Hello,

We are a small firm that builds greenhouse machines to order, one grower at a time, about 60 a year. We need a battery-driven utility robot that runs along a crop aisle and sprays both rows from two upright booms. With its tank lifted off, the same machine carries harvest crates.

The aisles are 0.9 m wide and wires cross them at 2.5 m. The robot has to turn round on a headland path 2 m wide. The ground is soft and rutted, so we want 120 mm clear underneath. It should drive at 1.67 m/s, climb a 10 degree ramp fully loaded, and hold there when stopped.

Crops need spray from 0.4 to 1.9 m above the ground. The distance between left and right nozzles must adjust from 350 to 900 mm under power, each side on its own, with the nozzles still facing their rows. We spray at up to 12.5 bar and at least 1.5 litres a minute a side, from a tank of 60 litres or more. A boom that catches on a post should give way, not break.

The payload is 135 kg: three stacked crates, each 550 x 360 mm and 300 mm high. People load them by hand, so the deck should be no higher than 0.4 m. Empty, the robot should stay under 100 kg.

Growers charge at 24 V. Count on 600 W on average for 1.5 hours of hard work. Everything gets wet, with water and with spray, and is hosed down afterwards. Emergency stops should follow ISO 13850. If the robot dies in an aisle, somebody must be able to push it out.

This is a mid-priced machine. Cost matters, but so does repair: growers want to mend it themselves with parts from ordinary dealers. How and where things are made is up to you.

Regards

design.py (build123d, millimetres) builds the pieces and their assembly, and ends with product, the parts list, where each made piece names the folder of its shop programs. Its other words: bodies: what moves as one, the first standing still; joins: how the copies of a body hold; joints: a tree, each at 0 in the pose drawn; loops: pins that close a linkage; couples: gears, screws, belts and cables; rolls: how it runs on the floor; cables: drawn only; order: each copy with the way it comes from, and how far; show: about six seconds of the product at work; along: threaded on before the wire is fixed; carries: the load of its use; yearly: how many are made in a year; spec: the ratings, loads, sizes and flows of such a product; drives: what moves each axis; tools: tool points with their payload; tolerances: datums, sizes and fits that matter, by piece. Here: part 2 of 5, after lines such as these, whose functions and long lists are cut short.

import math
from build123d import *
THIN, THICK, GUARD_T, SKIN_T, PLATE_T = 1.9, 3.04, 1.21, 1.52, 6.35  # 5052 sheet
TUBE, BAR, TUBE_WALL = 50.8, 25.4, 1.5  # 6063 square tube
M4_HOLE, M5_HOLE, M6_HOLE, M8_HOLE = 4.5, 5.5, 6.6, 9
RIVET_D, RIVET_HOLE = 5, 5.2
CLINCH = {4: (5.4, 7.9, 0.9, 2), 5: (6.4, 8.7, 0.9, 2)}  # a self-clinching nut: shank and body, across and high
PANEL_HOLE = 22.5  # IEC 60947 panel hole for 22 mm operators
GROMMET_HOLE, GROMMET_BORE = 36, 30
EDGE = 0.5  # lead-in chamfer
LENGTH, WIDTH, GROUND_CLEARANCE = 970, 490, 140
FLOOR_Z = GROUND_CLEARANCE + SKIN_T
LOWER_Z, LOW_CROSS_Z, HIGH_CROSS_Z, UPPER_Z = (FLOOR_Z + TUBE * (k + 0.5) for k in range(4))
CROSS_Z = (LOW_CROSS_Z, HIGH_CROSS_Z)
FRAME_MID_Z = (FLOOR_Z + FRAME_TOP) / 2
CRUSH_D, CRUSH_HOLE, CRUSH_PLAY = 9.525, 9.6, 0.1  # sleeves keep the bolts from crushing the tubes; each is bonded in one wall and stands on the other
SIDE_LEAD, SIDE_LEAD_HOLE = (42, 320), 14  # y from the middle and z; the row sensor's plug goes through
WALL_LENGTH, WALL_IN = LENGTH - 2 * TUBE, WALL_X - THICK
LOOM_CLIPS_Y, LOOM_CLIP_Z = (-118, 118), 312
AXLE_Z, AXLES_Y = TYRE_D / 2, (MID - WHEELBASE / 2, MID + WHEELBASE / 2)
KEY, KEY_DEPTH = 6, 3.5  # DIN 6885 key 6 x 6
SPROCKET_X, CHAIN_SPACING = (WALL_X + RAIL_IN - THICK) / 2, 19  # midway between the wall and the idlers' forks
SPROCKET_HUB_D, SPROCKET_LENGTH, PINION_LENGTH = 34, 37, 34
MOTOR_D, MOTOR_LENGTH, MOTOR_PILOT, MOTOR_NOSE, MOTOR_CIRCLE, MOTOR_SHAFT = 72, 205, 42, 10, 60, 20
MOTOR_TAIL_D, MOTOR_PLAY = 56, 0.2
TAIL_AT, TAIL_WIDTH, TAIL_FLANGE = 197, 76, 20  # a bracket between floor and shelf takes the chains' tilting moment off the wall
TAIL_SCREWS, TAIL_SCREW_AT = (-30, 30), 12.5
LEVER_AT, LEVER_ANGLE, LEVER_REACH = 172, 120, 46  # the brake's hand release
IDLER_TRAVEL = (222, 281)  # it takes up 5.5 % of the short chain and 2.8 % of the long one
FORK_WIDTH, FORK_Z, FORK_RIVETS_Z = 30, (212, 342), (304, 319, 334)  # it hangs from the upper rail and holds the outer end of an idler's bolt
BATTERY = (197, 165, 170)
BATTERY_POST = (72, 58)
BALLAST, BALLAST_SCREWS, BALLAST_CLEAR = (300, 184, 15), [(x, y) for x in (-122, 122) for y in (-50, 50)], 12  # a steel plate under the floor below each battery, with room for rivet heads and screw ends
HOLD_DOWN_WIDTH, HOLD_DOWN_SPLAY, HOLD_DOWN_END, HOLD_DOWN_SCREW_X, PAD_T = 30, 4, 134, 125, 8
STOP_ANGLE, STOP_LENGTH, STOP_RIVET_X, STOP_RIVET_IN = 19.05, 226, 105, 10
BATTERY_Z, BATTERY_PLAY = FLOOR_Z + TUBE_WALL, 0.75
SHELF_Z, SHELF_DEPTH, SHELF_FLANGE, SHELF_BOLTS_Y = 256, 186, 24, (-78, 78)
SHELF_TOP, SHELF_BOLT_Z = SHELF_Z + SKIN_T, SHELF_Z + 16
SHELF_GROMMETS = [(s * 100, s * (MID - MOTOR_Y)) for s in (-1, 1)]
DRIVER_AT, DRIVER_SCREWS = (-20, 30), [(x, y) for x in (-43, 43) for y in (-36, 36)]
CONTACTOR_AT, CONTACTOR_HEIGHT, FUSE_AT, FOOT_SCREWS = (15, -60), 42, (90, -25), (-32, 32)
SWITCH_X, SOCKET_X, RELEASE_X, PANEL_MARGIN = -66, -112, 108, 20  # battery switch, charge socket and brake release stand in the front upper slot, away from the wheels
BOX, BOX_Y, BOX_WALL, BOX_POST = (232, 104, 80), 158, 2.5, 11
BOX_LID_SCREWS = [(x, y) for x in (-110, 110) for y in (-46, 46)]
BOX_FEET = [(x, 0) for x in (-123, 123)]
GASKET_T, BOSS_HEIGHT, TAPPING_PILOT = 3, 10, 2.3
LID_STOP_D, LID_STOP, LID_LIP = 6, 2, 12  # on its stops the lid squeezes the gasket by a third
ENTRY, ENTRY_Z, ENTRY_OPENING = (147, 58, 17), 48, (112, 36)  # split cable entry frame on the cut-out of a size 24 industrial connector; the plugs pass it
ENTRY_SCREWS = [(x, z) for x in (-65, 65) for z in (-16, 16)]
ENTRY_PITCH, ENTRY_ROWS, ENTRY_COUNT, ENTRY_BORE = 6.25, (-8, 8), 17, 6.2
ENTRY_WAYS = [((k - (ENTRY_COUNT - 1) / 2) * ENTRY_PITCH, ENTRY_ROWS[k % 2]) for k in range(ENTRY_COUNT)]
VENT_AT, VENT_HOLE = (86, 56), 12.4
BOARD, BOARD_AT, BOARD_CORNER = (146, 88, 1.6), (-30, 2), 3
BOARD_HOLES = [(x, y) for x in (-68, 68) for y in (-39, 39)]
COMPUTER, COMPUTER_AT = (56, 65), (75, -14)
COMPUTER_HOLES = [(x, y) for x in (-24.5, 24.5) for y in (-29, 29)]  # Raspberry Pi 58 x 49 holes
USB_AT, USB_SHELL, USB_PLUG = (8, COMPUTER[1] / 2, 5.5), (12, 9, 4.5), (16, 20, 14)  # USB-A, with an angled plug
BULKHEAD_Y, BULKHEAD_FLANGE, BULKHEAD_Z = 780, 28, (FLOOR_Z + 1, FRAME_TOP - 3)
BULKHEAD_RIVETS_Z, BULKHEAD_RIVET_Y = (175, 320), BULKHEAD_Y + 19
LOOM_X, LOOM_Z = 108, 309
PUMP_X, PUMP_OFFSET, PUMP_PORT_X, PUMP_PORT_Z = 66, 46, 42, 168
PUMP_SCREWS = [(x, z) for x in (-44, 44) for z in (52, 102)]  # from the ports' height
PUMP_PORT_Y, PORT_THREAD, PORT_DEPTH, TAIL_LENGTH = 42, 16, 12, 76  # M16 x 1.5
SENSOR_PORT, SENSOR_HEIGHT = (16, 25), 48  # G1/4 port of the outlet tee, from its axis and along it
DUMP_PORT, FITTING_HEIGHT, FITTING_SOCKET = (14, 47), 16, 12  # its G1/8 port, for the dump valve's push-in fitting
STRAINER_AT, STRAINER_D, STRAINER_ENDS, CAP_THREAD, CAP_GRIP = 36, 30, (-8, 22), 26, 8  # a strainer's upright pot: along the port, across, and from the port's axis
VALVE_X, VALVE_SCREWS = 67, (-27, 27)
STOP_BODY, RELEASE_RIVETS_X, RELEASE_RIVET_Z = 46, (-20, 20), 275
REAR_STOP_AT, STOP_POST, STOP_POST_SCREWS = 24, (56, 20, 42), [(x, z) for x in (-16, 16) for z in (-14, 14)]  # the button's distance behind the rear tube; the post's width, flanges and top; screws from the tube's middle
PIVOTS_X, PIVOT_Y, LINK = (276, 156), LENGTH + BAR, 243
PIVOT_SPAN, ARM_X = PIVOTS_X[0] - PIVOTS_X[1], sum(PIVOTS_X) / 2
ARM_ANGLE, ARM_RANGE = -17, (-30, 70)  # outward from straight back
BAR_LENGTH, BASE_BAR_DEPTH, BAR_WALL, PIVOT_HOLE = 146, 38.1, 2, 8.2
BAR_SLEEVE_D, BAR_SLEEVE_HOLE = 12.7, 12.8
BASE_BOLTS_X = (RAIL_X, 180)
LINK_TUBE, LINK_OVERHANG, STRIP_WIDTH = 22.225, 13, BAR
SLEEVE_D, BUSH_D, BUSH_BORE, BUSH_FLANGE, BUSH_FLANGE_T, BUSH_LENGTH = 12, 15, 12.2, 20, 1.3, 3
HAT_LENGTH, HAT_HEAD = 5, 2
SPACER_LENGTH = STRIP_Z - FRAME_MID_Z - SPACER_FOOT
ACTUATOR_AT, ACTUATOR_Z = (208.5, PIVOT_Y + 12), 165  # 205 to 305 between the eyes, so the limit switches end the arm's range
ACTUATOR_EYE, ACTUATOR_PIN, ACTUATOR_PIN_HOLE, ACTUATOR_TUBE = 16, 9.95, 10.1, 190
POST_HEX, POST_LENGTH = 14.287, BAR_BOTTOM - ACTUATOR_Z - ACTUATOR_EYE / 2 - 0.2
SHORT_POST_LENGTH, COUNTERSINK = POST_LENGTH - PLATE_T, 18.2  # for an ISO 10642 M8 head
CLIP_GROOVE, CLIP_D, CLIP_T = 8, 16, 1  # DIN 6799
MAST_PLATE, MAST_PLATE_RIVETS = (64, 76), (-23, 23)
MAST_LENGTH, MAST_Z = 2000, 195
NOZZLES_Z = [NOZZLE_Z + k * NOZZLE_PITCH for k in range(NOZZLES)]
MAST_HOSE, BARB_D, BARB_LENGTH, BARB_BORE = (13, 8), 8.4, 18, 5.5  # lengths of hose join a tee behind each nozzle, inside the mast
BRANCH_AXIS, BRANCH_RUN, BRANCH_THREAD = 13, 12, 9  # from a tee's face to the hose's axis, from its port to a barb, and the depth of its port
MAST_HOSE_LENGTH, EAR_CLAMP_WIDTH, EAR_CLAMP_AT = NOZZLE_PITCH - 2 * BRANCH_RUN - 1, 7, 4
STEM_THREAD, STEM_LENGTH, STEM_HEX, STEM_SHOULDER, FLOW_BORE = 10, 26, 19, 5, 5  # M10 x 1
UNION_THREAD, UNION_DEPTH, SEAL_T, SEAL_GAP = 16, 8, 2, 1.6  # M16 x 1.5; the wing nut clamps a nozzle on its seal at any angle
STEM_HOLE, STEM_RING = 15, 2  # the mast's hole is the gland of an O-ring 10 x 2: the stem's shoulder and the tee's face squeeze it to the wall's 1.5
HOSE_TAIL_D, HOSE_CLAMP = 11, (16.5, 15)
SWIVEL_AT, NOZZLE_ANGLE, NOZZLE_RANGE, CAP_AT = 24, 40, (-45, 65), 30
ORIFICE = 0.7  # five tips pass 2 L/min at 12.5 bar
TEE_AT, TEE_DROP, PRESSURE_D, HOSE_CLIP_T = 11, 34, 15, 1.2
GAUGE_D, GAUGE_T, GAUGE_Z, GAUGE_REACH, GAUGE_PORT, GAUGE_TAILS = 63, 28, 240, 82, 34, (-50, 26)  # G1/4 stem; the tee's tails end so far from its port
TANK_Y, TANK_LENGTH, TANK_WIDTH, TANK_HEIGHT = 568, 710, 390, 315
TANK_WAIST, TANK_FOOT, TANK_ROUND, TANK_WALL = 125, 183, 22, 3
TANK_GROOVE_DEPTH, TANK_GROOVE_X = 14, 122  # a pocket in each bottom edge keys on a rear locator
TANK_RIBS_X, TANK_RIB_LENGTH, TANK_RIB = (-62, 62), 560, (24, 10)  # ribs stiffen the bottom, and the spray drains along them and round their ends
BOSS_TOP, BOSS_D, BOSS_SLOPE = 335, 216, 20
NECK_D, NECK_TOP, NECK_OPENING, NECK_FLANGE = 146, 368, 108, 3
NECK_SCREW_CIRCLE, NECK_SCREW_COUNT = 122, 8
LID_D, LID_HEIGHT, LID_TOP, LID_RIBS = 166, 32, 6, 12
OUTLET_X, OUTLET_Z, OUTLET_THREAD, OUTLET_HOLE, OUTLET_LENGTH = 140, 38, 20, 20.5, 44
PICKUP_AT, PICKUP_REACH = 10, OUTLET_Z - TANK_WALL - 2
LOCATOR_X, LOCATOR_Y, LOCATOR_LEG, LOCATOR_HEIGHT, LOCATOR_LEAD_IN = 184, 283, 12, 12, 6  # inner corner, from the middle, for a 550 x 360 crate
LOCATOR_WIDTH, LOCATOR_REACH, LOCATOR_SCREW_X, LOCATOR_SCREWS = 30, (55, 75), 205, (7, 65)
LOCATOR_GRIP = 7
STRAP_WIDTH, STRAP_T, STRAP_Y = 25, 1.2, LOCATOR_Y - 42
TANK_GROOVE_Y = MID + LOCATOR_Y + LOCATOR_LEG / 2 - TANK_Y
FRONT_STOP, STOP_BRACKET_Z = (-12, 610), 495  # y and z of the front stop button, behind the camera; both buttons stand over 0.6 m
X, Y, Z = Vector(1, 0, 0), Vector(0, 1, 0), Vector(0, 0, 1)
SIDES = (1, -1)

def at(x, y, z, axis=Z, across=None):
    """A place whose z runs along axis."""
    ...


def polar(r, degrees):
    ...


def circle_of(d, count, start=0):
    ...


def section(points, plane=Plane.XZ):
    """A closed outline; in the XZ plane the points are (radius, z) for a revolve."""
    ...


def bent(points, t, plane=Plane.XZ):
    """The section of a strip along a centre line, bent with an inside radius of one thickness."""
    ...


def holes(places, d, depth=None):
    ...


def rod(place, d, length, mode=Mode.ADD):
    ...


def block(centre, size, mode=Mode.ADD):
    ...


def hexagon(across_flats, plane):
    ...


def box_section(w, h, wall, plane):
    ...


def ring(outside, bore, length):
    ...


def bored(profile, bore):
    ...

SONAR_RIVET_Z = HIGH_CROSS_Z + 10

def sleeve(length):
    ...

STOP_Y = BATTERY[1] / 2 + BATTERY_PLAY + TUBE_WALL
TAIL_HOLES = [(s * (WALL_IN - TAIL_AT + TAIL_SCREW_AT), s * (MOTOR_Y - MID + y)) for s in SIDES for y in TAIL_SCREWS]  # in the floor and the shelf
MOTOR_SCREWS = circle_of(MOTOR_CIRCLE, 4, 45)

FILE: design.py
def make_idler_fork():
    """Lies in the XY plane: y is the height over the ground."""
    with BuildPart() as fork:
        with BuildSketch() as outline:
            with Locations((0, sum(FORK_Z) / 2)):
                Rectangle(FORK_WIDTH, FORK_Z[1] - FORK_Z[0])
            with Locations((0, FORK_Z[0])):
                SlotCenterToCenter(2 * (IDLER_TRAVEL[1] - FORK_Z[0]), M8_HOLE, rotation=90, mode=Mode.SUBTRACT)
            fillet(outline.vertices().group_by(Axis.Y)[0] + outline.vertices().group_by(Axis.Y)[-1], 3)
        extrude(amount=THICK)
        holes([(0, z) for z in FORK_RIVETS_Z], RIVET_HOLE)
    return fork.part


MOTOR_THREAD, PINION_AT, LEVER_EYE = 13, SPROCKET_X - WALL_IN, polar(LEVER_REACH, LEVER_ANGLE)


def make_gearmotor():
    """Output bearing, planetary gearbox, motor, brake and the cast end cover of the encoder, from the mounting face back."""
    r, nose, tail = MOTOR_D / 2, MOTOR_PILOT / 2, MOTOR_TAIL_D / 2
    with BuildPart() as case:
        revolve(section([(0, MOTOR_NOSE), (nose - EDGE, MOTOR_NOSE), (nose, MOTOR_NOSE - EDGE), (nose, 0), (r - 1, 0), (r, -1), (r, -62), (r - 4, -66), (r - 4, -70),
                         (r - 1, -70), (r - 1, -160), (r - 4, -160), (r - 4, -185), (tail, -188), (tail, 3 - MOTOR_LENGTH), (tail - 3, -MOTOR_LENGTH), (0, -MOTOR_LENGTH)]), Axis.Z)
        with BuildSketch(Plane.XY.offset(-LEVER_AT)):
            SlotCenterPoint(Vector(*LEVER_EYE) / 2, LEVER_EYE, 10)
            with Locations(LEVER_EYE):
                Circle(1, mode=Mode.SUBTRACT)
        extrude(amount=2, both=True)
        holes([(0, 0, MOTOR_NOSE)], MOTOR_SHAFT + 0.1, 30)
        holes(MOTOR_SCREWS, 6, MOTOR_THREAD)
    return case.part


def make_gearmotor_shaft():
    with BuildPart() as shaft:
        rod((0, 0, MOTOR_NOSE - 29.9), MOTOR_SHAFT, PINION_AT + PINION_LENGTH / 2 + 29.9 - MOTOR_NOSE)
        block((MOTOR_SHAFT / 2 + KEY / 2 - KEY_DEPTH, 0, PINION_AT), (KEY, KEY, PINION_LENGTH - 2))
    return shaft.part


TAIL_ENDS = (FLOOR_Z - AXLE_Z, SHELF_Z - AXLE_Z)


def make_tail_bracket():
    """A channel on end about the gearmotor's tail: x runs along the chassis, y up. It also anchors the sheath of the brake's release cable."""
    c, (low, high) = THIN / 2, TAIL_ENDS
    with BuildPart() as bracket:
        extrude(bent([(low + c, TAIL_FLANGE), (low + c, c), (high - c, c), (high - c, TAIL_FLANGE)], THIN, Plane.YZ), TAIL_WIDTH / 2, both=True)
        holes([(0, 0)], MOTOR_TAIL_D + 2 * MOTOR_PLAY)
        holes([LEVER_EYE] + [at(x, 0, TAIL_SCREW_AT, Y) for x in TAIL_SCREWS], CLINCH[5][0])
    return bracket.part


ADJUSTER_THREAD, ADJUSTER_SEAT, CABLE_SHEATH_D = 8, 12, 5


def make_cable_adjuster():
    """Its origin is under its lock nut, which is drawn as one with it"""
    with BuildPart() as adjuster:
        rod((0, 0, -ADJUSTER_THREAD), 5, 2 * ADJUSTER_THREAD)
        extrude(hexagon(8, Plane.XY), 2.7)
        rod((0, 0, ADJUSTER_THREAD), 8, 10)
        rod((0, 0, ADJUSTER_SEAT), CABLE_SHEATH_D + 0.2, 10, Mode.SUBTRACT)
        Hole(1)
    return adjuster.part


# Batteries and electrics

def make_battery():
    w, d, h = BATTERY
    with BuildPart() as battery:
        with BuildSketch():
            RectangleRounded(w, d, 6)
        extrude(amount=h)
        for s in SIDES:
            rod((s * BATTERY_POST[0], BATTERY_POST[1], h), 16, 6)
    return battery.part


def make_battery_stop():
    with BuildPart() as stop:
        t, a = TUBE_WALL, STOP_ANGLE
        extrude(section([(0, 0), (a, 0), (a, t), (t, t), (t, a), (0, a)], Plane.YZ), STOP_LENGTH / 2, both=True)
        holes([(s * STOP_RIVET_X, STOP_RIVET_IN) for s in SIDES], RIVET_HOLE)
    return stop.part


PAD_Z = BATTERY_Z + BATTERY[2] - 2.6  # the foam pad is squeezed by a third


def make_hold_down():
    """Its splayed legs centre the battery, and spring to suit its width."""
    x, top, c = (BATTERY[0] + THIN) / 2, PAD_Z + PAD_T - FLOOR_Z + THIN / 2, THIN / 2
    with BuildPart() as strap:
        heel = x + top * math.tan(math.radians(HOLD_DOWN_SPLAY))
        extrude(bent([(-HOLD_DOWN_END, c), (-heel, c), (-x, top), (x, top), (heel, c), (HOLD_DOWN_END, c)], THIN), HOLD_DOWN_WIDTH / 2, both=True)
        holes([(s * HOLD_DOWN_SCREW_X, 0) for s in SIDES], M6_HOLE, 4)
    return strap.part


def make_battery_pad():
    with BuildPart() as pad:
        with BuildSketch():
            RectangleRounded(BATTERY[0] - 20, HOLD_DOWN_WIDTH - 2, 2)
        extrude(amount=PAD_T)
    return pad.part


def make_ballast():
    """Makes up for the lightness of a lithium battery; it is tapped for screws from above the floor."""
    w, d, t = BALLAST
    with BuildPart() as plate:
        with BuildSketch():
            RectangleRounded(w, d, 10)
        extrude(amount=t)
        holes(BALLAST_SCREWS, 6)
        holes([(s * HOLD_DOWN_SCREW_X, 0) for s in SIDES] + [(s * STOP_RIVET_X, e * (STOP_Y - STOP_RIVET_IN)) for s in SIDES for e in SIDES], BALLAST_CLEAR)
    return plate.part


SHELF_NUTS = ([(DRIVER_AT[0] + x, DRIVER_AT[1] + y) for x, y in DRIVER_SCREWS] + [(CONTACTOR_AT[0] + x, CONTACTOR_AT[1]) for x in FOOT_SCREWS]
              + [(FUSE_AT[0], FUSE_AT[1] + y) for y in FOOT_SCREWS])


def make_shelf():
    """Carries the power parts, and ties the inner walls together over the gearmotors."""
    x, c = WALL_IN - SKIN_T / 2, SKIN_T / 2
    with BuildPart() as shelf:
        extrude(bent([(-x, SHELF_FLANGE), (-x, c), (x, c), (x, SHELF_FLANGE)], SKIN_T), SHELF_DEPTH / 2, both=True)
        holes([at(0, y, SHELF_BOLT_Z - SHELF_Z, X) for y in SHELF_BOLTS_Y], M6_HOLE)
        holes(SHELF_NUTS, CLINCH[4][0])
        holes(TAIL_HOLES, M6_HOLE)
        holes(SHELF_GROMMETS, GROMMET_HOLE)
    return shelf.part


FOOT_T = 4


def make_wheel_driver():
    with BuildPart() as driver:
        block((0, 0, FOOT_T / 2), (100, 86, FOOT_T))
        block((0, 0, 13), (74, 72, 18))
        with Locations((0, 6, 27)):
            with GridLocations(9, 0, 8, 1):
                Box(2, 56, 10)
        holes(DRIVER_SCREWS, M4_HOLE)
    return driver.part


def make_contactor():
    with BuildPart() as contactor:
        with BuildSketch():
            SlotCenterToCenter(64, 16)
        extrude(amount=FOOT_T)
        rod((0, 0, 0), 42, CONTACTOR_HEIGHT - 8)
        for s in SIDES:
            rod((s * 11, 0, 0), 10, CONTACTOR_HEIGHT)
        holes([(x, 0) for x in FOOT_SCREWS], M4_HOLE)
    return contactor.part


def make_fuse_holder():
    with BuildPart() as holder:
        block((0, 0, FOOT_T / 2), (24, 76, FOOT_T))
        block((0, 0, 15), (24, 50, 22))
        for s in SIDES:
            rod((0, s * 15, 26), 10, 8)
        holes([(0, y) for y in FOOT_SCREWS], M4_HOLE)
    return holder.part


BOX_BOSSES = [(BOARD_AT[0] + x, BOARD_AT[1] + y) for x, y in BOARD_HOLES] + [(COMPUTER_AT[0] + x, COMPUTER_AT[1] + y) for x, y in COMPUTER_HOLES]


def make_control_box():
    w, d, h = BOX
    with BuildPart() as box:
        with BuildSketch():
            RectangleRounded(w, d, 5)
        extrude(amount=h)
        with BuildSketch():
            SlotCenterToCenter(2 * BOX_FEET[1][0], 16)
        extrude(amount=FOOT_T)
        with BuildSketch(Plane.XY.offset(BOX_WALL)):
            Rectangle(w - 2 * BOX_WALL, d - 2 * BOX_WALL)
            with Locations(*BOX_LID_SCREWS):
                Rectangle(BOX_POST, BOX_POST, mode=Mode.SUBTRACT)
        extrude(amount=h, mode=Mode.SUBTRACT)
        for x, y in BOX_BOSSES:
            rod((x, y, BOX_WALL), 7, BOSS_HEIGHT - BOX_WALL)
        for x, y in BOX_LID_SCREWS:
            rod((x, y, h), LID_STOP_D, LID_STOP)
        holes([(x, y, BOSS_HEIGHT) for x, y in BOX_BOSSES], TAPPING_PILOT, 8.8)
        holes([(x, y, h + LID_STOP) for x, y in BOX_LID_SCREWS], TAPPING_PILOT, 10)
        holes(BOX_FEET, M5_HOLE, 5)
        block((0, -d / 2, ENTRY_Z), (ENTRY_OPENING[0], 2 * BOX_WALL, ENTRY_OPENING[1]), Mode.SUBTRACT)
        holes([at(x, -d / 2, ENTRY_Z + z, Y) for x, z in ENTRY_SCREWS], M4_HOLE, BOX_WALL + 0.5)
        holes([at(VENT_AT[0], -d / 2, VENT_AT[1], Y)], VENT_HOLE, BOX_WALL + 0.5)
    return box.part


def make_box_lid():
    """Its lips keep it flat on the gasket between the screws."""
    y, c = BOX[1] / 2 + 1.5 * THIN, THIN / 2
    with BuildPart() as lid:
        extrude(bent([(-y, LID_LIP), (-y, c), (y, c), (y, LID_LIP)], THIN, Plane.YZ), BOX[0] / 2, both=True)
        holes(BOX_LID_SCREWS, 3.4)
    return lid.part


def make_box_gasket():
    with BuildPart() as gasket:
        with BuildSketch():
            RectangleRounded(*BOX[:2], 5)
            Rectangle(BOX[0] - 10, BOX[1] - 10, mode=Mode.SUBTRACT)
            with Locations(*BOX_LID_SCREWS):
                Rectangle(BOX_POST + 1, BOX_POST + 1)
        extrude(amount=GASKET_T)
        holes(BOX_LID_SCREWS, LID_STOP_D)
    return gasket.part


def make_control_board():
    with BuildPart() as board:
        with BuildSketch():
            RectangleRounded(*BOARD[:2], BOARD_CORNER)
        extrude(amount=BOARD[2])
        holes(BOARD_HOLES, 3.2)
    return board.part


def make_computer():
    with BuildPart() as computer:
        with BuildSketch():
            RectangleRounded(*COMPUTER, 3)
        extrude(amount=BOARD[2])
        block((USB_AT[0], USB_AT[1] - 7, USB_AT[2] - 0.5), (15, 14, 8))
        block(Vector(USB_AT) - Y * USB_SHELL[1] / 2, USB_SHELL, Mode.SUBTRACT)
        block((-10, USB_AT[1] - 7, 5), (12, 6, 8))  # supply and serial link
        block((0, -6, 4), (38, 42, 6))
        with Locations((0, -6, 12)):
            with GridLocations(5, 0, 8, 1):
                Box(1.5, 42, 10)
        holes(COMPUTER_HOLES, 3.2)
    return computer.part


def make_usb_plug():
    """Its origin is in the socket's mouth; the lead leaves upward."""
    with BuildPart() as plug:
        block((0, USB_PLUG[1] / 2, USB_PLUG[2] / 2 - 4), USB_PLUG)
        fillet(plug.edges().filter_by(Axis.Y), 2)
        block((0, -USB_SHELL[1] / 2, 0), USB_SHELL)
    return plug.part


def panel_part(head, body_length):
    """An operator for a 22 mm hole: its head's outline stands over the panel, its threaded body goes through."""
    with BuildPart() as part:
        revolve(section([(0, -body_length), (10, -body_length), (10, -14), (11, -14), (11, 0), *head]), Axis.Z)
    return part.part


def make_stop_button():
    return panel_part([(14.5, 0), (14.5, 7), (9, 7), (9, 15), (20, 15), (20, 21), (15, 25), (0, 27)], STOP_BODY)


def slot_plate(places, rivets_x, rivet_z, margin):
    """Stands in an upper slot, on a cross tube's rear face. It lies in the XY plane, about the slot's middle."""
    with BuildPart() as plate:
        with BuildSketch() as outline:
            left, right, bottom, top = min(places) - margin, max(places) + margin, rivet_z - UPPER_Z - 9, TUBE / 2 - 3
            Polygon((left, bottom), (right, bottom), (right, top), (left, top), align=None)
            fillet(outline.vertices(), 4)
        extrude(amount=THIN)
        holes([(x, 0) for x in places], PANEL_HOLE)
        holes([(x, rivet_z - UPPER_Z) for x in rivets_x], RIVET_HOLE)
    return plate.part


def make_release_plate():
    return slot_plate([0], RELEASE_RIVETS_X, RELEASE_RIVET_Z, RELEASE_RIVETS_X[1] + 8)


def make_stop_post():
    """A channel on the rear upper tube, backed by the deck's edge; its top is bent back to carry the button. Its origin is on the tube's rear face."""
    width, flange, reach = STOP_POST
    c, x, top = THICK / 2, (width - THICK) / 2, FRONT_STOP[1] - HIGH_CROSS_Z
    low, high = 3 - TUBE / 2, top - 4 * THICK
    with BuildPart() as post:
        extrude(bent([(-x, flange), (-x, c), (x, c), (x, flange)], THICK, Plane.XY.offset(low)), high - low, Z)
        extrude(bent([(c, high - 20), (c, top - c), (reach, top - c)], THICK, Plane.YZ), width / 2 - 7, both=True)
        holes([(0, REAR_STOP_AT, top)], PANEL_HOLE, 4)
        holes([at(u, 0, v, Y) for u, v in STOP_POST_SCREWS], M6_HOLE, 4)
        holes([at(0, 0, UPPER_Z - HIGH_CROSS_Z, Y)], SIDE_LEAD_HOLE, 4)
    return post.part


def make_switch_panel():
    return slot_plate([SWITCH_X, SOCKET_X], [SWITCH_X, SOCKET_X], SONAR_RIVET_Z, PANEL_MARGIN)


def make_battery_switch():
    with BuildPart() as switch:
        add(panel_part([(17, 0), (17, 6), (9, 8), (9, 16), (0, 16)], 40))
        block((0, 0, 22), (38, 6, 14))
    return switch.part


def make_brake_release():
    """Pulled out and turned a quarter, its handle holds both brakes off."""
    with BuildPart() as control:
        add(panel_part([(14, 0), (14, 5), (4, 5), (4, 32), (0, 32)], 40))
        rod(at(-20, 0, 32, X), 12, 40)
    return control.part


def make_charge_socket():
    return panel_part([(15, 0), (15, 4), (13, 4), (13, 14), (11, 16), (0, 16)], 40)


def make_panel_nut(d, across_flats):
    with BuildPart() as nut:
        extrude(hexagon(across_flats, Plane.XY), 5)
        Hole(d / 2)
    return nut.part


def make_grommet(hole, bore, sheet):
    """Its barb goes through first."""
    r = hole / 2
    with BuildPart() as grommet:
        revolve(section([(bore / 2, -2), (r - 0.4, -2), (r + 0.7, -0.4), (r + 0.7, 0), (r, 0), (r, sheet), (r + 2, sheet), (r + 2, sheet + 1.5), (bore / 2, sheet + 1.5)]), Axis.Z)
    return grommet.part


LOOM_CLIP_T, LOOM_CLIP_BORE = 1.2, 20


def make_loom_clip():
    """Its origin is on the inner wall, at its rivet; the loom runs through it along y."""
    x, z, r = LOOM_X + 3 - WALL_IN, LOOM_Z + 1 - LOOM_CLIP_Z, LOOM_CLIP_BORE / 2
    with BuildPart() as clip:
        top, t = z + r + LOOM_CLIP_T, LOOM_CLIP_T
        extrude(section([(x, top), (0, top), (0, -7), (-t, -7), (-t, top - 2 * t), (x, top - 2 * t)]), 6, both=True)
        rod(at(x, -6, z, Y), LOOM_CLIP_BORE + 2 * t, 12)
        holes([at(x, 0, z, Y)], LOOM_CLIP_BORE)
        holes([at(0, 0, 0, X)], RIVET_HOLE, 3)
    return clip.part


def make_entry_frame():
    w, h, t = ENTRY
    with BuildPart() as frame:
        with BuildSketch():
            RectangleRounded(w, h, 6)
        extrude(amount=t)
        block((0, 0, t), (ENTRY_OPENING[0], ENTRY_OPENING[1], 4), Mode.SUBTRACT)
        holes(ENTRY_WAYS, ENTRY_BORE)
        holes(ENTRY_SCREWS, M4_HOLE)
    return frame.part


def make_vent():
    with BuildPart() as vent:
        revolve(section([(0, -8), (6, -8), (6, 0), (7, 0), (7, 6), (6, 7), (0, 7)]), Axis.Z)
        extrude(hexagon(15, Plane.XY), 3.5)
    return vent.part


# Pump bay

PUMP_NUTS = [(s * PUMP_X + x, PUMP_PORT_Z + z) for s in SIDES for x, z in PUMP_SCREWS]


def make_bulkhead():
    """Keeps the wet bay from the batteries; its origin is on its front face, at the ground's height."""
    x, c = WALL_IN - SKIN_T / 2, SKIN_T / 2
    with BuildPart() as bulkhead:
        extrude(bent([(-x, BULKHEAD_FLANGE), (-x, c), (x, c), (x, BULKHEAD_FLANGE)], SKIN_T, Plane.XY.offset(BULKHEAD_Z[0])), BULKHEAD_Z[1] - BULKHEAD_Z[0], Z)
        holes([at(0, BULKHEAD_RIVET_Y - BULKHEAD_Y, z, X) for z in BULKHEAD_RIVETS_Z], RIVET_HOLE)
        holes([at(u, 0, z, Y) for u, z in PUMP_NUTS], CLINCH[5][0], 4)
        holes([at(s * LOOM_X, 0, LOOM_Z, Y) for s in SIDES], GROMMET_HOLE, 4)
    return bulkhead.part


PUMP_LEAD_Z = 140


def make_pump():
    """Stands head down; the origin is on its axis at the height of the ports. The inlet is at +x."""
    with BuildPart() as pump:
        revolve(section([(0, -22), (18, -22), (18, -13), (33, -13), (37, -9), (37, 38), (33, 42), (35, 46), (35, 160), (30, 168), (0, 168)]), Axis.Z)
        block((0, 2.5 - PUMP_OFFSET, 77), (100, 5, 66))
        block((0, 10 - PUMP_OFFSET, 77), (40, 16, 50))
        for s in SIDES:
            rod(at(0, 0, 0, X * s), 20, PUMP_PORT_X + 10)
            rod(at(s * PUMP_PORT_X, 0, 0, Y), 18, PUMP_PORT_Y - 14)
            rod(at(s * PUMP_PORT_X, 0, 0, Y), PORT_THREAD, PUMP_PORT_Y)
            rod(at(s * PUMP_PORT_X, 0, 0, Y), 8, PUMP_PORT_Y, Mode.SUBTRACT)
        rod(at(0, 0, PUMP_LEAD_Z, Y), 10, 40)
        holes([at(x, -PUMP_OFFSET, z, Y) for x, z in PUMP_SCREWS], M5_HOLE, 6)
    return pump.part


G_QUARTER, G_PITCH, G_DEPTH = 13.16, 1.337, 10
G_EIGHTH, G_EIGHTH_PITCH, G_EIGHTH_DEPTH = 9.73, 0.907, 6


def make_strainer():
    """From its swivel nut to its hose tail. The pot stands along x: the cap screws on below, and the dump valve's tube returns into its top."""
    low, high = STRAINER_ENDS
    with BuildPart() as strainer:
        extrude(hexagon(21, Plane.XY), 14)
        rod((0, 0, 0), 16, TAIL_LENGTH - 20)
        rod((0, 0, 0), HOSE_TAIL_D, TAIL_LENGTH)
        rod(at(low, 0, STRAINER_AT, X), STRAINER_D, high - low)
        rod(at(low, 0, STRAINER_AT, -X), CAP_THREAD, CAP_GRIP)
        rod(at(high - G_EIGHTH_DEPTH - 3, 0, STRAINER_AT, -X), CAP_THREAD - 5, high - low, Mode.SUBTRACT)
        rod(at(high, 0, STRAINER_AT, -X), G_EIGHTH, G_EIGHTH_DEPTH + 1, Mode.SUBTRACT)
        rod(at(high, 0, STRAINER_AT, -X), 4, high, Mode.SUBTRACT)
        rod((0, 0, 0), PORT_THREAD, PORT_DEPTH, Mode.SUBTRACT)
        Hole(4)
    return strainer.part


def make_strainer_cap():
    """Hangs along z from its rim; its wing ends flush with the floor."""
    depth, height = CAP_GRIP + 3, PUMP_PORT_Z + STRAINER_ENDS[0] - GROUND_CLEARANCE
    with BuildPart() as cap:
        rod((0, 0, 0), STRAINER_D + 2, depth)
        block((0, 0, (depth + height) / 2), (STRAINER_D, 5, height - depth))
        rod((0, 0, 0), CAP_THREAD, CAP_GRIP + 1, Mode.SUBTRACT)
    return cap.part


def make_hose_tail():
    """With two ports toward +x: for the pressure sensor, and for the dump valve's tube."""
    with BuildPart() as tail:
        extrude(hexagon(21, Plane.XY), 14)
        rod((0, 0, 0), 20, TAIL_LENGTH - 20)
        rod((0, 0, 0), HOSE_TAIL_D, TAIL_LENGTH)
        for (reach, along), boss, thread, depth in ((SENSOR_PORT, 19, G_QUARTER, G_DEPTH), (DUMP_PORT, 15, G_EIGHTH, G_EIGHTH_DEPTH)):
            rod(at(0, 0, along, X), boss, reach)
            rod(at(0, 0, along, X), 4, reach, Mode.SUBTRACT)
            rod(at(reach, 0, along, -X), thread, depth + 1, Mode.SUBTRACT)
        rod((0, 0, 0), PORT_THREAD, PORT_DEPTH, Mode.SUBTRACT)
        Hole(4)
    return tail.part


def make_tube_fitting():
    with BuildPart() as fitting:
        revolve(section([(0, -G_EIGHTH_DEPTH), (G_EIGHTH / 2, -G_EIGHTH_DEPTH), (G_EIGHTH / 2, 0), (6, 0), (6, 13), (4.5, 13), (4.5, 14.5), (5.5, 14.5), (5.5, FITTING_HEIGHT), (0, FITTING_HEIGHT)]), Axis.Z)
        extrude(hexagon(13, Plane.XY), 5)
        holes([(0, 0, FITTING_HEIGHT)], 6.1, FITTING_SOCKET)
        Hole(2)
    return fitting.part


def make_pressure_sensor():
    with BuildPart() as sensor:
        revolve(section([(0, -G_DEPTH), (G_QUARTER / 2, -G_DEPTH), (G_QUARTER / 2, 0), (8.5, 0), (8.5, 30), (6, 32), (6, SENSOR_HEIGHT), (0, SENSOR_HEIGHT)]), Axis.Z)
        extrude(hexagon(19, Plane.XY), 7)
        rod((0, 0, -G_DEPTH), 4, G_DEPTH, Mode.SUBTRACT)
    return sensor.part


def make_hose_clamp():
    return ring(HOSE_CLAMP[0], HOSE_TAIL_D, HOSE_CLAMP[1])


VALVE_PORT, COIL_Y, COIL_HEIGHT, COIL_CORE = (9, 16, 19), 18, 30, 12


def make_valve_body():
    """Its origin is on the tube's rear face, between its screws."""
    with BuildPart() as body:
        with BuildSketch(Plane.XZ):
            SlotCenterToCenter(VALVE_SCREWS[1] - VALVE_SCREWS[0], 14)
        extrude(amount=-3)
        block((0, 15, 12), (32, 24, 14))
        holes([(s * VALVE_PORT[0], *VALVE_PORT[1:]) for s in SIDES], G_EIGHTH, G_EIGHTH_DEPTH + 1)
        block((0, 2, 9), (32, 4, 8))
        rod(at(0, COIL_Y, 5, -Z), COIL_CORE, COIL_HEIGHT)
        extrude(hexagon(17, Plane((0, COIL_Y, 5 - COIL_HEIGHT))), -3)
        holes([at(x, 0, 0, Y) for x in VALVE_SCREWS], M6_HOLE, 4)
    return body.part


def make_valve_coil():
    with BuildPart() as coil:
        block((0, COIL_Y, 5 - COIL_HEIGHT / 2), (38, 30, COIL_HEIGHT))
        fillet(coil.edges().filter_by(Axis.Z).group_by(Axis.Y)[-1], 3)
        holes([(0, COIL_Y, 5)], COIL_CORE)
    return coil.part


# Boom arms

def make_base_bar():
    """Drawn for the left arm, about the middle of its pivots; turned over it serves the right one."""
    with BuildPart() as bar:
        with Locations((0, BASE_BAR_DEPTH / 2 - BAR, 0)):
            Box(BAR_LENGTH, BASE_BAR_DEPTH, BAR)
            Box(BAR_LENGTH, BASE_BAR_DEPTH - 2 * BAR_WALL, BAR - 2 * BAR_WALL, mode=Mode.SUBTRACT)
        holes([(x - ARM_X, 0) for x in PIVOTS_X], PIVOT_HOLE)
        holes([(x - ARM_X, 0, BAR / 2) for x in PIVOTS_X], BAR_SLEEVE_HOLE, 3)
        holes([at(x - ARM_X, 0, 0, Y) for x in BASE_BOLTS_X], M6_HOLE)
        holes([at(x - ARM_X, -BAR, 0, Y) for x in BASE_BOLTS_X], CRUSH_HOLE, 3)
    return bar.part


def make_end_bar():
    with BuildPart() as bar:
        extrude(box_section(BAR, BAR, BAR_WALL, Plane.YZ), BAR_LENGTH / 2, both=True)
        holes([(x - ARM_X, 0) for x in PIVOTS_X], PIVOT_HOLE)
        holes([(x - ARM_X, 0, BAR / 2) for x in PIVOTS_X], BAR_SLEEVE_HOLE, 3)
        holes([at(0, 0, 0, Y)], M6_HOLE)
        holes([at(0, BAR / 2, 0, Y)], CRUSH_HOLE, 3)
        holes([at(x, BAR / 2, 0, Y) for x in MAST_PLATE_RIVETS], RIVET_HOLE, 3)
    return bar.part


def make_end_sleeve():
    return sleeve(BAR - BAR_WALL - CRUSH_PLAY)

def make_link_tube():
    with BuildPart() as link:
        extrude(box_section(LINK_TUBE, LINK_TUBE, TUBE_WALL, Plane.XZ), LINK / 2 + LINK_OVERHANG, both=True)
        holes([(0, s * LINK / 2) for s in SIDES], BUSH_D)
        holes([(0, 0, LINK_TUBE / 2)], 9.8, 3)
        holes([(0, 0)], M5_HOLE)
    return link.part


def make_link_strip(bore=BUSH_D):
    with BuildPart() as strip:
        with BuildSketch():
            RectangleRounded(STRIP_WIDTH, LINK + 2 * LINK_OVERHANG, 8)
        extrude(amount=THICK)
        holes([(0, s * LINK / 2) for s in SIDES], bore)
        holes([(0, 0)], M5_HOLE)
    return strip.part


def make_link_spacer():
    return sleeve(SPACER_LENGTH)


def make_base_sleeve():
    return sleeve(BASE_BAR_DEPTH - BAR_WALL - CRUSH_PLAY)


def make_bar_sleeve():
    return ring(BAR_SLEEVE_D, BAR_SLEEVE_D - 2 * BAR_WALL, BAR - BAR_WALL)


BUSH_SEAT = BUSH_D + 0.09
BUSH_PROFILE = [(BUSH_FLANGE / 2, -BUSH_FLANGE_T), (BUSH_FLANGE / 2, 0), (BUSH_SEAT / 2, 0), (BUSH_SEAT / 2, BUSH_LENGTH - 0.4), (BUSH_SEAT / 2 - 0.4, BUSH_LENGTH)]
SLEEVE_PROFILE = [(SLEEVE_D / 2 - 0.3, 0), (SLEEVE_D / 2, 0.3), (SLEEVE_D / 2, BAR - 0.3), (SLEEVE_D / 2 - 0.3, BAR)]
HAT_PROFILE = [(SLEEVE_D / 2 - 0.3, 0), (SLEEVE_D / 2, 0.3), (SLEEVE_D / 2, HAT_LENGTH), (9, HAT_LENGTH), (9, HAT_LENGTH + HAT_HEAD)]


def make_pivot_bush():
    return bored(BUSH_PROFILE, BUSH_BORE)


def make_pivot_sleeve():
    return bored(SLEEVE_PROFILE, PIVOT_HOLE)


def make_pivot_cap():
    return bored(HAT_PROFILE, PIVOT_HOLE)


PLATE_POST = (ACTUATOR_AT[0] - ARM_X, ACTUATOR_AT[1] - PIVOT_Y)


def make_actuator_plate(hand=1, drilled=True):
    """Clamped under the lower base bar by the pivot bolts; it holds the actuator's eye clear of the arm's dead centre."""
    x, y, end = hand * PLATE_POST[0], PLATE_POST[1], BAR_LENGTH / 2
    with BuildPart() as plate:
        with BuildSketch() as outline:
            Polygon((-end, -BAR / 2), (end, -BAR / 2), (end, 10), (x + 10, y + 13), (x - 10, y + 13), (-end, 10), align=None)
            fillet(outline.vertices(), 6)
        extrude(amount=PLATE_T)
        holes([(s * PIVOT_SPAN / 2, 0) for s in SIDES], PIVOT_HOLE)
        if drilled:
            with Locations((x, y, PLATE_T)):
                CounterSinkHole(M8_HOLE / 2, COUNTERSINK / 2, counter_sink_angle=90)
    return plate.part


CLIP_Z = ACTUATOR_EYE + 0.4  # under the post's shoulder
PIN_LENGTH, POST_FLOOR, POST_RUN_OUT = CLIP_Z + 3.5, 7, 3


def make_actuator_post(length):
    """Hangs from z = 0; a screw or a pivot bolt goes into its head."""
    groove_z = -length - CLIP_Z
    with BuildPart() as post:
        extrude(hexagon(POST_HEX, Plane.XY), -length)
        rod(at(0, 0, -length, -Z), ACTUATOR_PIN, PIN_LENGTH)
        chamfer(post.edges().sort_by(Axis.Z)[0], EDGE)
        revolve(section([(CLIP_GROOVE / 2, groove_z), (6, groove_z), (6, groove_z - CLIP_T - 0.05), (CLIP_GROOVE / 2, groove_z - CLIP_T - 0.05)]), Axis.Z, mode=Mode.SUBTRACT)
        rod(at(0, 0, 0, -Z), 8, length - POST_FLOOR - POST_RUN_OUT, Mode.SUBTRACT)
        rod(at(0, 0, 0, -Z), 6.8, length - POST_FLOOR, Mode.SUBTRACT)
    return post.part


def make_e_clip():
    with BuildPart() as clip:
        add(ring(CLIP_D, CLIP_GROOVE, CLIP_T))
        block((CLIP_D / 2, 0, 0), (CLIP_D, 6.52, 3), Mode.SUBTRACT)
    return clip.part


def link_end(pivot_x, angle):
    return Vector(pivot_x + LINK * math.sin(math.radians(angle)), PIVOT_Y + LINK * math.cos(math.radians(angle)))


def actuator_length(angle):
    return (link_end(PIVOTS_X[0], angle) - Vector(*ACTUATOR_AT)).length


ACTUATOR_MOTOR_X = -36


def make_actuator():
    """Runs along +y from its rear eye, with its motor beside it."""
    with BuildPart() as case:
        Cylinder(9, ACTUATOR_EYE)
        block((0, 8, 0), (18, 16, ACTUATOR_EYE))
        with BuildSketch(Plane.XZ.offset(-16)):
            with Locations((ACTUATOR_MOTOR_X / 2, 0)):
                SlotCenterToCenter(-ACTUATOR_MOTOR_X, 38)
        extrude(amount=-28)
        rod(at(ACTUATOR_MOTOR_X, 44, 0, Y), 36, 76)
        rod(at(0, 44, 0, Y), 28, ACTUATOR_TUBE - 44)
        rod(at(0, 50, 0, Y), 20.1, ACTUATOR_TUBE, Mode.SUBTRACT)
        Hole(ACTUATOR_PIN_HOLE / 2)
    return case.part


def make_actuator_rod():
    with BuildPart() as ram:
        rod(at(0, 10, 0, -Y), 20, actuator_length(ARM_RANGE[0]) - 41.5)
        for s in SIDES:
            block((0, 0, s * (ACTUATOR_EYE / 2 + 2)), (22, 24, 4), Mode.SUBTRACT)
        Hole(ACTUATOR_PIN_HOLE / 2)
    return ram.part


def make_mast_plate():
    with BuildPart() as plate:
        with BuildSketch():
            RectangleRounded(*MAST_PLATE, 3)
        extrude(amount=THICK)
        holes([(x, z - FRAME_MID_Z) for x in MAST_PLATE_RIVETS for z in CROSS_Z], RIVET_HOLE)
        holes([(0, z - FRAME_MID_Z) for z in CROSS_Z], M6_HOLE)
    return plate.part


# Booms: the nozzles point toward +x

def make_mast():
    with BuildPart() as mast:
        extrude(box_section(BAR, BAR, TUBE_WALL, Plane.XY), MAST_LENGTH)
        holes([at(0, 0, z - MAST_Z, Y) for z in CROSS_Z], M6_HOLE)
        holes([at(0, -BAR / 2, z - MAST_Z, Y) for z in CROSS_Z], CRUSH_HOLE, 3)
        holes([at(BAR / 2, 0, z - MAST_Z, X) for z in NOZZLES_Z], STEM_HOLE, 3)
    return mast.part


def make_mast_sleeve():
    return sleeve(BAR - TUBE_WALL - CRUSH_PLAY)


def make_mast_cap():
    with BuildPart() as cap:
        block((0, 0, 1.5), (BAR, BAR, 3))
        block((0, 0, -6), (BAR - 2 * TUBE_WALL, BAR - 2 * TUBE_WALL, 12))
        for z in (-3, -7):
            block((0, 0, z), (BAR - 2 * TUBE_WALL + 0.2, BAR - 2 * TUBE_WALL + 0.2, 1.5))  # gripping ribs
        block((0, 0, -7), (18, 18, 14), Mode.SUBTRACT)
    return cap.part


def make_branch(barbs):
    """A tee, or with one barb an elbow. Its face lies on the inside of the mast's wall; z runs outward and x along the hose."""
    with BuildPart() as branch:
        rod(at(0, 0, 0, -Z), STEM_HEX, BRANCH_AXIS)
        rod(at(-BRANCH_RUN, 0, -BRANCH_AXIS, X), 15, 2 * BRANCH_RUN)
        for s in barbs:
            rod(at(0, 0, -BRANCH_AXIS, X * s), BARB_D, BRANCH_RUN + BARB_LENGTH)
        for s in barbs:
            rod(at(-s * FLOW_BORE, 0, -BRANCH_AXIS, X * s), BARB_BORE, FLOW_BORE + BRANCH_RUN + BARB_LENGTH, Mode.SUBTRACT)
        holes([(0, 0)], STEM_THREAD, BRANCH_THREAD)
        holes([(0, 0)], FLOW_BORE, BRANCH_AXIS)
    return branch.part


def make_ear_clamp():
    """Drawn pinched shut on its hose, with its ear toward +x."""
    bore = MAST_HOSE[0] - 0.4
    with BuildPart() as clamp:
        rod((0, 0, 0), bore + 1.2, EAR_CLAMP_WIDTH)
        block((bore / 2 + 1, 0, EAR_CLAMP_WIDTH / 2), (5, 5, EAR_CLAMP_WIDTH))
        holes([(bore / 2 + 1.8, 0)], 2.2)
        Hole(bore / 2)
    return clamp.part


def make_stem_ring():
    with BuildPart() as seal:
        Torus((STEM_THREAD + STEM_RING) / 2, STEM_RING / 2)
    return seal.part


STEM_REACH = TUBE_WALL + BRANCH_THREAD - 1


def make_stem(inlet=False):
    """Its shoulder clamps a tee to the mast's wall. Its z runs outward from the mast's face, its x down."""
    with BuildPart() as stem:
        rod((0, 0, -STEM_REACH), STEM_THREAD, STEM_REACH)
        extrude(hexagon(STEM_HEX, Plane.XY), STEM_SHOULDER)
        rod((0, 0, 0), UNION_THREAD, STEM_LENGTH)
        if inlet:  # the banjo turns on two O-rings, so that its tail hangs down; it is drawn as one with the stem
            rod((0, 0, STEM_SHOULDER), 21, 2 * (TEE_AT - STEM_SHOULDER))
            rod(at(0, 0, TEE_AT, X), HOSE_TAIL_D, TEE_DROP)
            rod(at(0, 0, TEE_AT, X), 7, TEE_DROP, Mode.SUBTRACT)
        Hole(FLOW_BORE / 2)
    return stem.part


UNION_COLLAR, UNION_NECK, UNION_LENGTH = (14.2, 3), 11.5, 16


def make_union_seal():
    return ring(UNION_COLLAR[0], FLOW_BORE + 1, SEAL_T)


def make_union_nut():
    """Its origin is on the stem's end."""
    inside, top = SEAL_GAP + UNION_COLLAR[1], UNION_LENGTH - UNION_DEPTH
    with BuildPart() as nut:
        with BuildSketch(Plane.XZ):
            with Locations((0, top - UNION_LENGTH / 2)):
                RectangleRounded(31, UNION_LENGTH - 3, 2)
        extrude(amount=2, both=True)
        rod((0, 0, -UNION_DEPTH), 22, UNION_LENGTH)
        rod((0, 0, -UNION_DEPTH), UNION_THREAD, UNION_DEPTH + inside, Mode.SUBTRACT)
        Hole(UNION_NECK / 2 + 0.1)
    return nut.part


def make_swivel_body():
    """Drip valve and swivel barrel; z runs outward from the seal, x down."""
    with BuildPart() as body:
        rod((0, 0, 0), *UNION_COLLAR)
        rod((0, 0, 0), UNION_NECK, SWIVEL_AT)
        rod((0, 0, 8), 17, SWIVEL_AT - 16)
        rod(at(0, -10, SWIVEL_AT, Y), 22, 20)
        rod(at(0, -7, SWIVEL_AT, Y), 17.1, 14, Mode.SUBTRACT)
        opening = [(-v, SWIVEL_AT + u) for u, v in [(0, 0), *[polar(20, a) for a in (NOZZLE_RANGE[0] - 48, -30, 40, NOZZLE_RANGE[1] + 48)]]]
        extrude(section(opening), 6.2, both=True, mode=Mode.SUBTRACT)
        rod((0, 0, 0), FLOW_BORE, SWIVEL_AT, Mode.SUBTRACT)
    return body.part


def make_swivel_head():
    with BuildPart() as head:
        rod(at(0, -6.95, 0, Y), 17, 13.9)
        rod((0, 0, 0), 12, 16)
        rod((0, 0, 15), 16, CAP_AT - 15)
        rod((0, 0, CAP_AT), 14, 9)
        rod((0, 0, 0), 5, CAP_AT + 9, Mode.SUBTRACT)
        extrude(section([(0, 2), *[polar(12, a) for a in (-5, -60, -120, -175)]]), 2.5, both=True, mode=Mode.SUBTRACT)
    return head.part


CAP_LENGTH = 22


def make_nozzle_cap():
    with BuildPart() as cap:
        revolve(section([(7, 0), (10, 0), (10, 14), (7, 16), (5, CAP_LENGTH), (ORIFICE / 2, CAP_LENGTH), (ORIFICE / 2, 18), (2.5, 14), (2.5, 9), (7, 9)]), Axis.Z)
        with Locations((0, 0, 6.5)):
            with PolarLocations(10.2, 6):
                Box(2.4, 3, 13)
    return cap.part


HOSE_X = BAR / 2 + TEE_AT


def make_hose_clip():
    """P-clip under a mast's lower bolt: it takes the hose's pull off the inlet tee. Its origin is on the mast's axis."""
    with BuildPart() as clip:
        with BuildSketch():
            Polygon((-8, BAR / 2), (HOSE_X - 3, BAR / 2), (HOSE_X - 3, 0), (HOSE_X, 0), (HOSE_X, BAR / 2 + HOSE_CLIP_T), (-8, BAR / 2 + HOSE_CLIP_T), align=None)
            with Locations((HOSE_X, 0)):
                Circle(PRESSURE_D / 2 + 2)
                Circle(PRESSURE_D / 2, mode=Mode.SUBTRACT)
        extrude(amount=6.5, both=True)
        holes([at(0, 0, 0, Y)], M6_HOLE)
    return clip.part


def make_gauge_tee():
    """The hose runs along z, and the gauge's port faces +x."""
    low, high = GAUGE_TAILS
    with BuildPart() as tee:
        rod((0, 0, low), HOSE_TAIL_D, high - low)
        rod((0, 0, low + 17), PRESSURE_D, high - low - 34)
        rod(at(0, 0, 0, X), 12, GAUGE_PORT)
        rod(at(GAUGE_PORT, 0, 0, -X), 19, 15)
        Hole(3.5)
        rod(at(0, 0, 0, X), 4, GAUGE_PORT, Mode.SUBTRACT)
        rod(at(GAUGE_PORT, 0, 0, -X), G_QUARTER, G_DEPTH + 1, Mode.SUBTRACT)
    return tee.part


GAUGE_STEM, DIAL_D, DIAL_Z = GAUGE_REACH - GAUGE_PORT, GAUGE_D - 5, GAUGE_T / 2 - 4


def make_gauge():
    """Lies face up, with its stem toward -x."""
    r, h = GAUGE_D / 2, GAUGE_T / 2
    with BuildPart() as gauge:
        revolve(section([(0, -h), (r - 2, -h), (r, 2 - h), (r, h - 6), (r + 2.5, h - 6), (r + 2.5, h - 2), (r, h), (DIAL_D / 2 - 1, h), (DIAL_D / 2 - 1, DIAL_Z + 1),
                         (DIAL_D / 2, DIAL_Z + 1), (DIAL_D / 2, DIAL_Z), (0, DIAL_Z)]), Axis.Z)
        block((-GAUGE_STEM + 9, 0, 0), (18, 14, 14))
        rod(at(-GAUGE_STEM, 0, 0, -X), G_QUARTER, G_DEPTH)
        rod(at(-GAUGE_STEM, 0, 0, -X), 4, G_DEPTH, Mode.SUBTRACT)
    return gauge.part


def make_gauge_dial():
    with BuildPart() as dial:
        rod((0, 0, DIAL_Z), DIAL_D, 1)
        with Locations(Pos(0, 0, DIAL_Z + 1) * Rot(0, 0, -135)):
            with PolarLocations(DIAL_D / 2 - 5, 9, angular_range=270, endpoint=True):
                Box(6, 1, 0.8, mode=Mode.SUBTRACT)
            block((7, 0, 0.5), (26, 1.6, 1))  # the hand
    return dial.part


# Tank

def tank_section(inset):
    """Across the tank: round above the waist with a flat on top, nearly upright below it. A negative inset grows it."""
    r = TANK_WIDTH / 2
    flank = ((r - TANK_FOOT) ** 2 + TANK_WAIST ** 2) / (2 * (r - TANK_FOOT))
    with BuildSketch(Plane.XZ) as outline:
        with Locations((r - flank, TANK_WAIST)):
            Circle(flank - inset)
        with Locations((flank - r, TANK_WAIST)):
            Circle(flank - inset, mode=Mode.INTERSECT)
        with Locations((0, (inset + TANK_WAIST) / 2)):
            Rectangle(2 * TANK_WIDTH, TANK_WAIST - inset, mode=Mode.INTERSECT)
        with BuildLine():
            top = TANK_HEIGHT - inset
            flat = math.sqrt((r - inset) ** 2 - (top - TANK_WAIST) ** 2)
            RadiusArc((inset - r, TANK_WAIST), (-flat, top), r - inset)
            Line((-flat, top), (flat, top))
            RadiusArc((flat, top), (r - inset, TANK_WAIST), r - inset)
            Line((r - inset, TANK_WAIST), (inset - r, TANK_WAIST))
        make_face()
        fillet(outline.vertices().group_by(Axis.Y)[0], TANK_ROUND + 4 - inset)
        fillet(outline.vertices().group_by(Axis.Y)[-1], 100 - inset)
    return outline.sketch


def tank_recess(size, inset):
    with BuildPart() as recess:
        Box(size[0] + 2 * inset, size[1] + 2 * inset, 2 * (size[2] + inset))
        fillet(recess.edges(), 4 + inset)
    return recess.part


def tank_body(inset, recessed=True):
    """The closed shape that the mould gives; with the wall as inset, the room inside it."""
    slope = math.radians(BOSS_SLOPE)
    top_r = BOSS_D / 2 - inset * (1 - math.sin(slope)) / math.cos(slope)
    with BuildPart() as body:
        extrude(tank_section(inset), TANK_LENGTH / 2 - inset, both=True)
        fillet(body.edges().group_by(Axis.Y)[0] + body.edges().group_by(Axis.Y)[-1], TANK_ROUND - inset)
        with BuildSketch(Plane.XZ) as boss:
            top, foot = BOSS_TOP - inset, BOSS_TOP - 120
            Polygon((0, foot), (top_r + (top - foot) * math.tan(slope), foot), (top_r, top), (0, top), align=None)
            fillet(boss.vertices().filter_by(lambda v: abs(v.X - top_r) < 0.1), 10 - inset)
        revolve(axis=Axis.Z)
        if recessed:
            rib, pocket = tank_recess((TANK_RIB[0], TANK_RIB_LENGTH, TANK_RIB[1]), inset), tank_recess((TANK_WIDTH / 2, LOCATOR_LEG + 4, TANK_GROOVE_DEPTH), inset)
            add([Pos(x, 0) * rib for x in TANK_RIBS_X] + [Pos(s * (TANK_GROOVE_X + TANK_WIDTH / 4), TANK_GROOVE_Y) * pocket for s in SIDES], mode=Mode.SUBTRACT)
            fillet(body.edges(Select.NEW), 5 - inset)
    return body.part


NECK_SCREWS, NECK_HEIGHT = circle_of(NECK_SCREW_CIRCLE, NECK_SCREW_COUNT), NECK_TOP - BOSS_TOP


def make_tank():
    with BuildPart() as tank:
        add(tank_body(0))
        add(tank_body(TANK_WALL), mode=Mode.SUBTRACT)
        holes([(0, 0, BOSS_TOP)], NECK_OPENING, 6)
        holes([(x, y, BOSS_TOP) for x, y in NECK_SCREWS], M4_HOLE, 6)
        holes([at(s * OUTLET_X, TANK_LENGTH / 2, OUTLET_Z, Y) for s in SIDES], OUTLET_HOLE, 6)
    return tank.part


def make_filler_neck():
    with BuildPart() as neck:
        add(ring(NECK_D, NECK_OPENING, NECK_HEIGHT))
        holes([(0, 0, NECK_HEIGHT)], NECK_D - 12, NECK_HEIGHT - NECK_FLANGE)
        holes(NECK_SCREWS, M4_HOLE)
    return neck.part


def make_tank_lid():
    r, skirt = LID_D / 2, LID_TOP - LID_HEIGHT
    with BuildPart() as lid:
        revolve(section([(1.5, 0), (NECK_D / 2, 0), (NECK_D / 2, skirt), (r - 2, skirt), (r - 2, LID_TOP - 4), (r - 5, LID_TOP - 1), (34, LID_TOP - 1), (34, 11),
                         (38, 11), (38, 14), (33, 14), (33, 12), (1.5, 12)]), Axis.Z)
        with Locations((0, 0, LID_TOP)):
            with PolarLocations(56, LID_RIBS):
                Box(45, 4, 6)
        with Locations((0, 0, skirt / 2 + 1)):
            with PolarLocations(r - 2, 2 * LID_RIBS):
                Cylinder(2, -skirt + 2)
    return lid.part


def make_tank_outlet():
    """With a shut-off cock and a hose tail."""
    with BuildPart() as outlet:
        revolve(section([(4, -22), (OUTLET_THREAD / 2, -22), (OUTLET_THREAD / 2, 0), (13, 0), (13, 4), (9, 4), (9, 24), (5.5, 24), (5.5, OUTLET_LENGTH), (4, OUTLET_LENGTH)]), Axis.Z)
        rod(at(0, 8, 15, Y), 8, 5)
        block((0, 14.5, 18), (6, 3, 20))
    return outlet.part


def make_pickup():
    """Screws on the outlet inside the tank, and draws from just above its floor, toward +x."""
    with BuildPart() as elbow:
        rod((0, 0, 0), 26, 29)
        rod(at(0, 0, 20, X), 14, PICKUP_REACH)
        rod((0, 0, 0), OUTLET_THREAD, 14, Mode.SUBTRACT)
        rod((0, 0, 0), 16, 26, Mode.SUBTRACT)
        rod(at(0, 0, 20, X), 10, PICKUP_REACH, Mode.SUBTRACT)
    return elbow.part


STRAP_X = TANK_WIDTH / 2 + STRAP_T / 2
LOCATOR_BAR = (STRAP_X + 1.5, STRAP_X + 7.5, 4)  # what the strap goes round: from x, to x, underside


def make_locator(hand=1):
    """About its inner corner: the long leg runs along -y beside the load, the short one along -x."""
    strap_y = STRAP_Y - LOCATOR_Y
    with BuildPart() as locator:
        with BuildSketch() as outline:
            Polygon((0, 0), (0, -LOCATOR_REACH[1]), (LOCATOR_WIDTH, -LOCATOR_REACH[1]), (LOCATOR_WIDTH, LOCATOR_LEG), (-LOCATOR_REACH[0], LOCATOR_LEG), (-LOCATOR_REACH[0], 0), align=None)
            fillet(outline.vertices(), 3)
        extrude(amount=LOCATOR_HEIGHT)
        with BuildSketch(Plane.XY.offset(LOCATOR_HEIGHT - LOCATOR_LEAD_IN)):
            RectangleRounded(2 * LOCATOR_REACH[1], 2 * LOCATOR_REACH[1], 3, align=Align.MAX)
        extrude(amount=LOCATOR_LEAD_IN + 1, taper=-45, mode=Mode.SUBTRACT)  # leads a crate in
        x0, x1, under = LOCATOR_BAR[0] - LOCATOR_X, LOCATOR_BAR[1] - LOCATOR_X, LOCATOR_BAR[2]
        way = [(x0 - 3.5, 0), (LOCATOR_WIDTH, 0), (LOCATOR_WIDTH, LOCATOR_HEIGHT), (x1, LOCATOR_HEIGHT), (x1, under), (x0, under), (x0, LOCATOR_HEIGHT), (x0 - 3.5, LOCATOR_HEIGHT)]
        extrude(section(way, Plane.XZ.offset(-strap_y)), STRAP_WIDTH / 2 + 1, both=True, mode=Mode.SUBTRACT)
        with Locations(*[(LOCATOR_SCREW_X - LOCATOR_X, -y, LOCATOR_HEIGHT) for y in LOCATOR_SCREWS]):
            CounterBoreHole(CRUSH_D / 2 + 0.15, 6.3, LOCATOR_HEIGHT - LOCATOR_GRIP)
        if hand < 0:
            mirror(about=Plane.YZ, mode=Mode.REPLACE)
    return locator.part


def make_locator_sleeve():
    return sleeve(LOCATOR_GRIP)
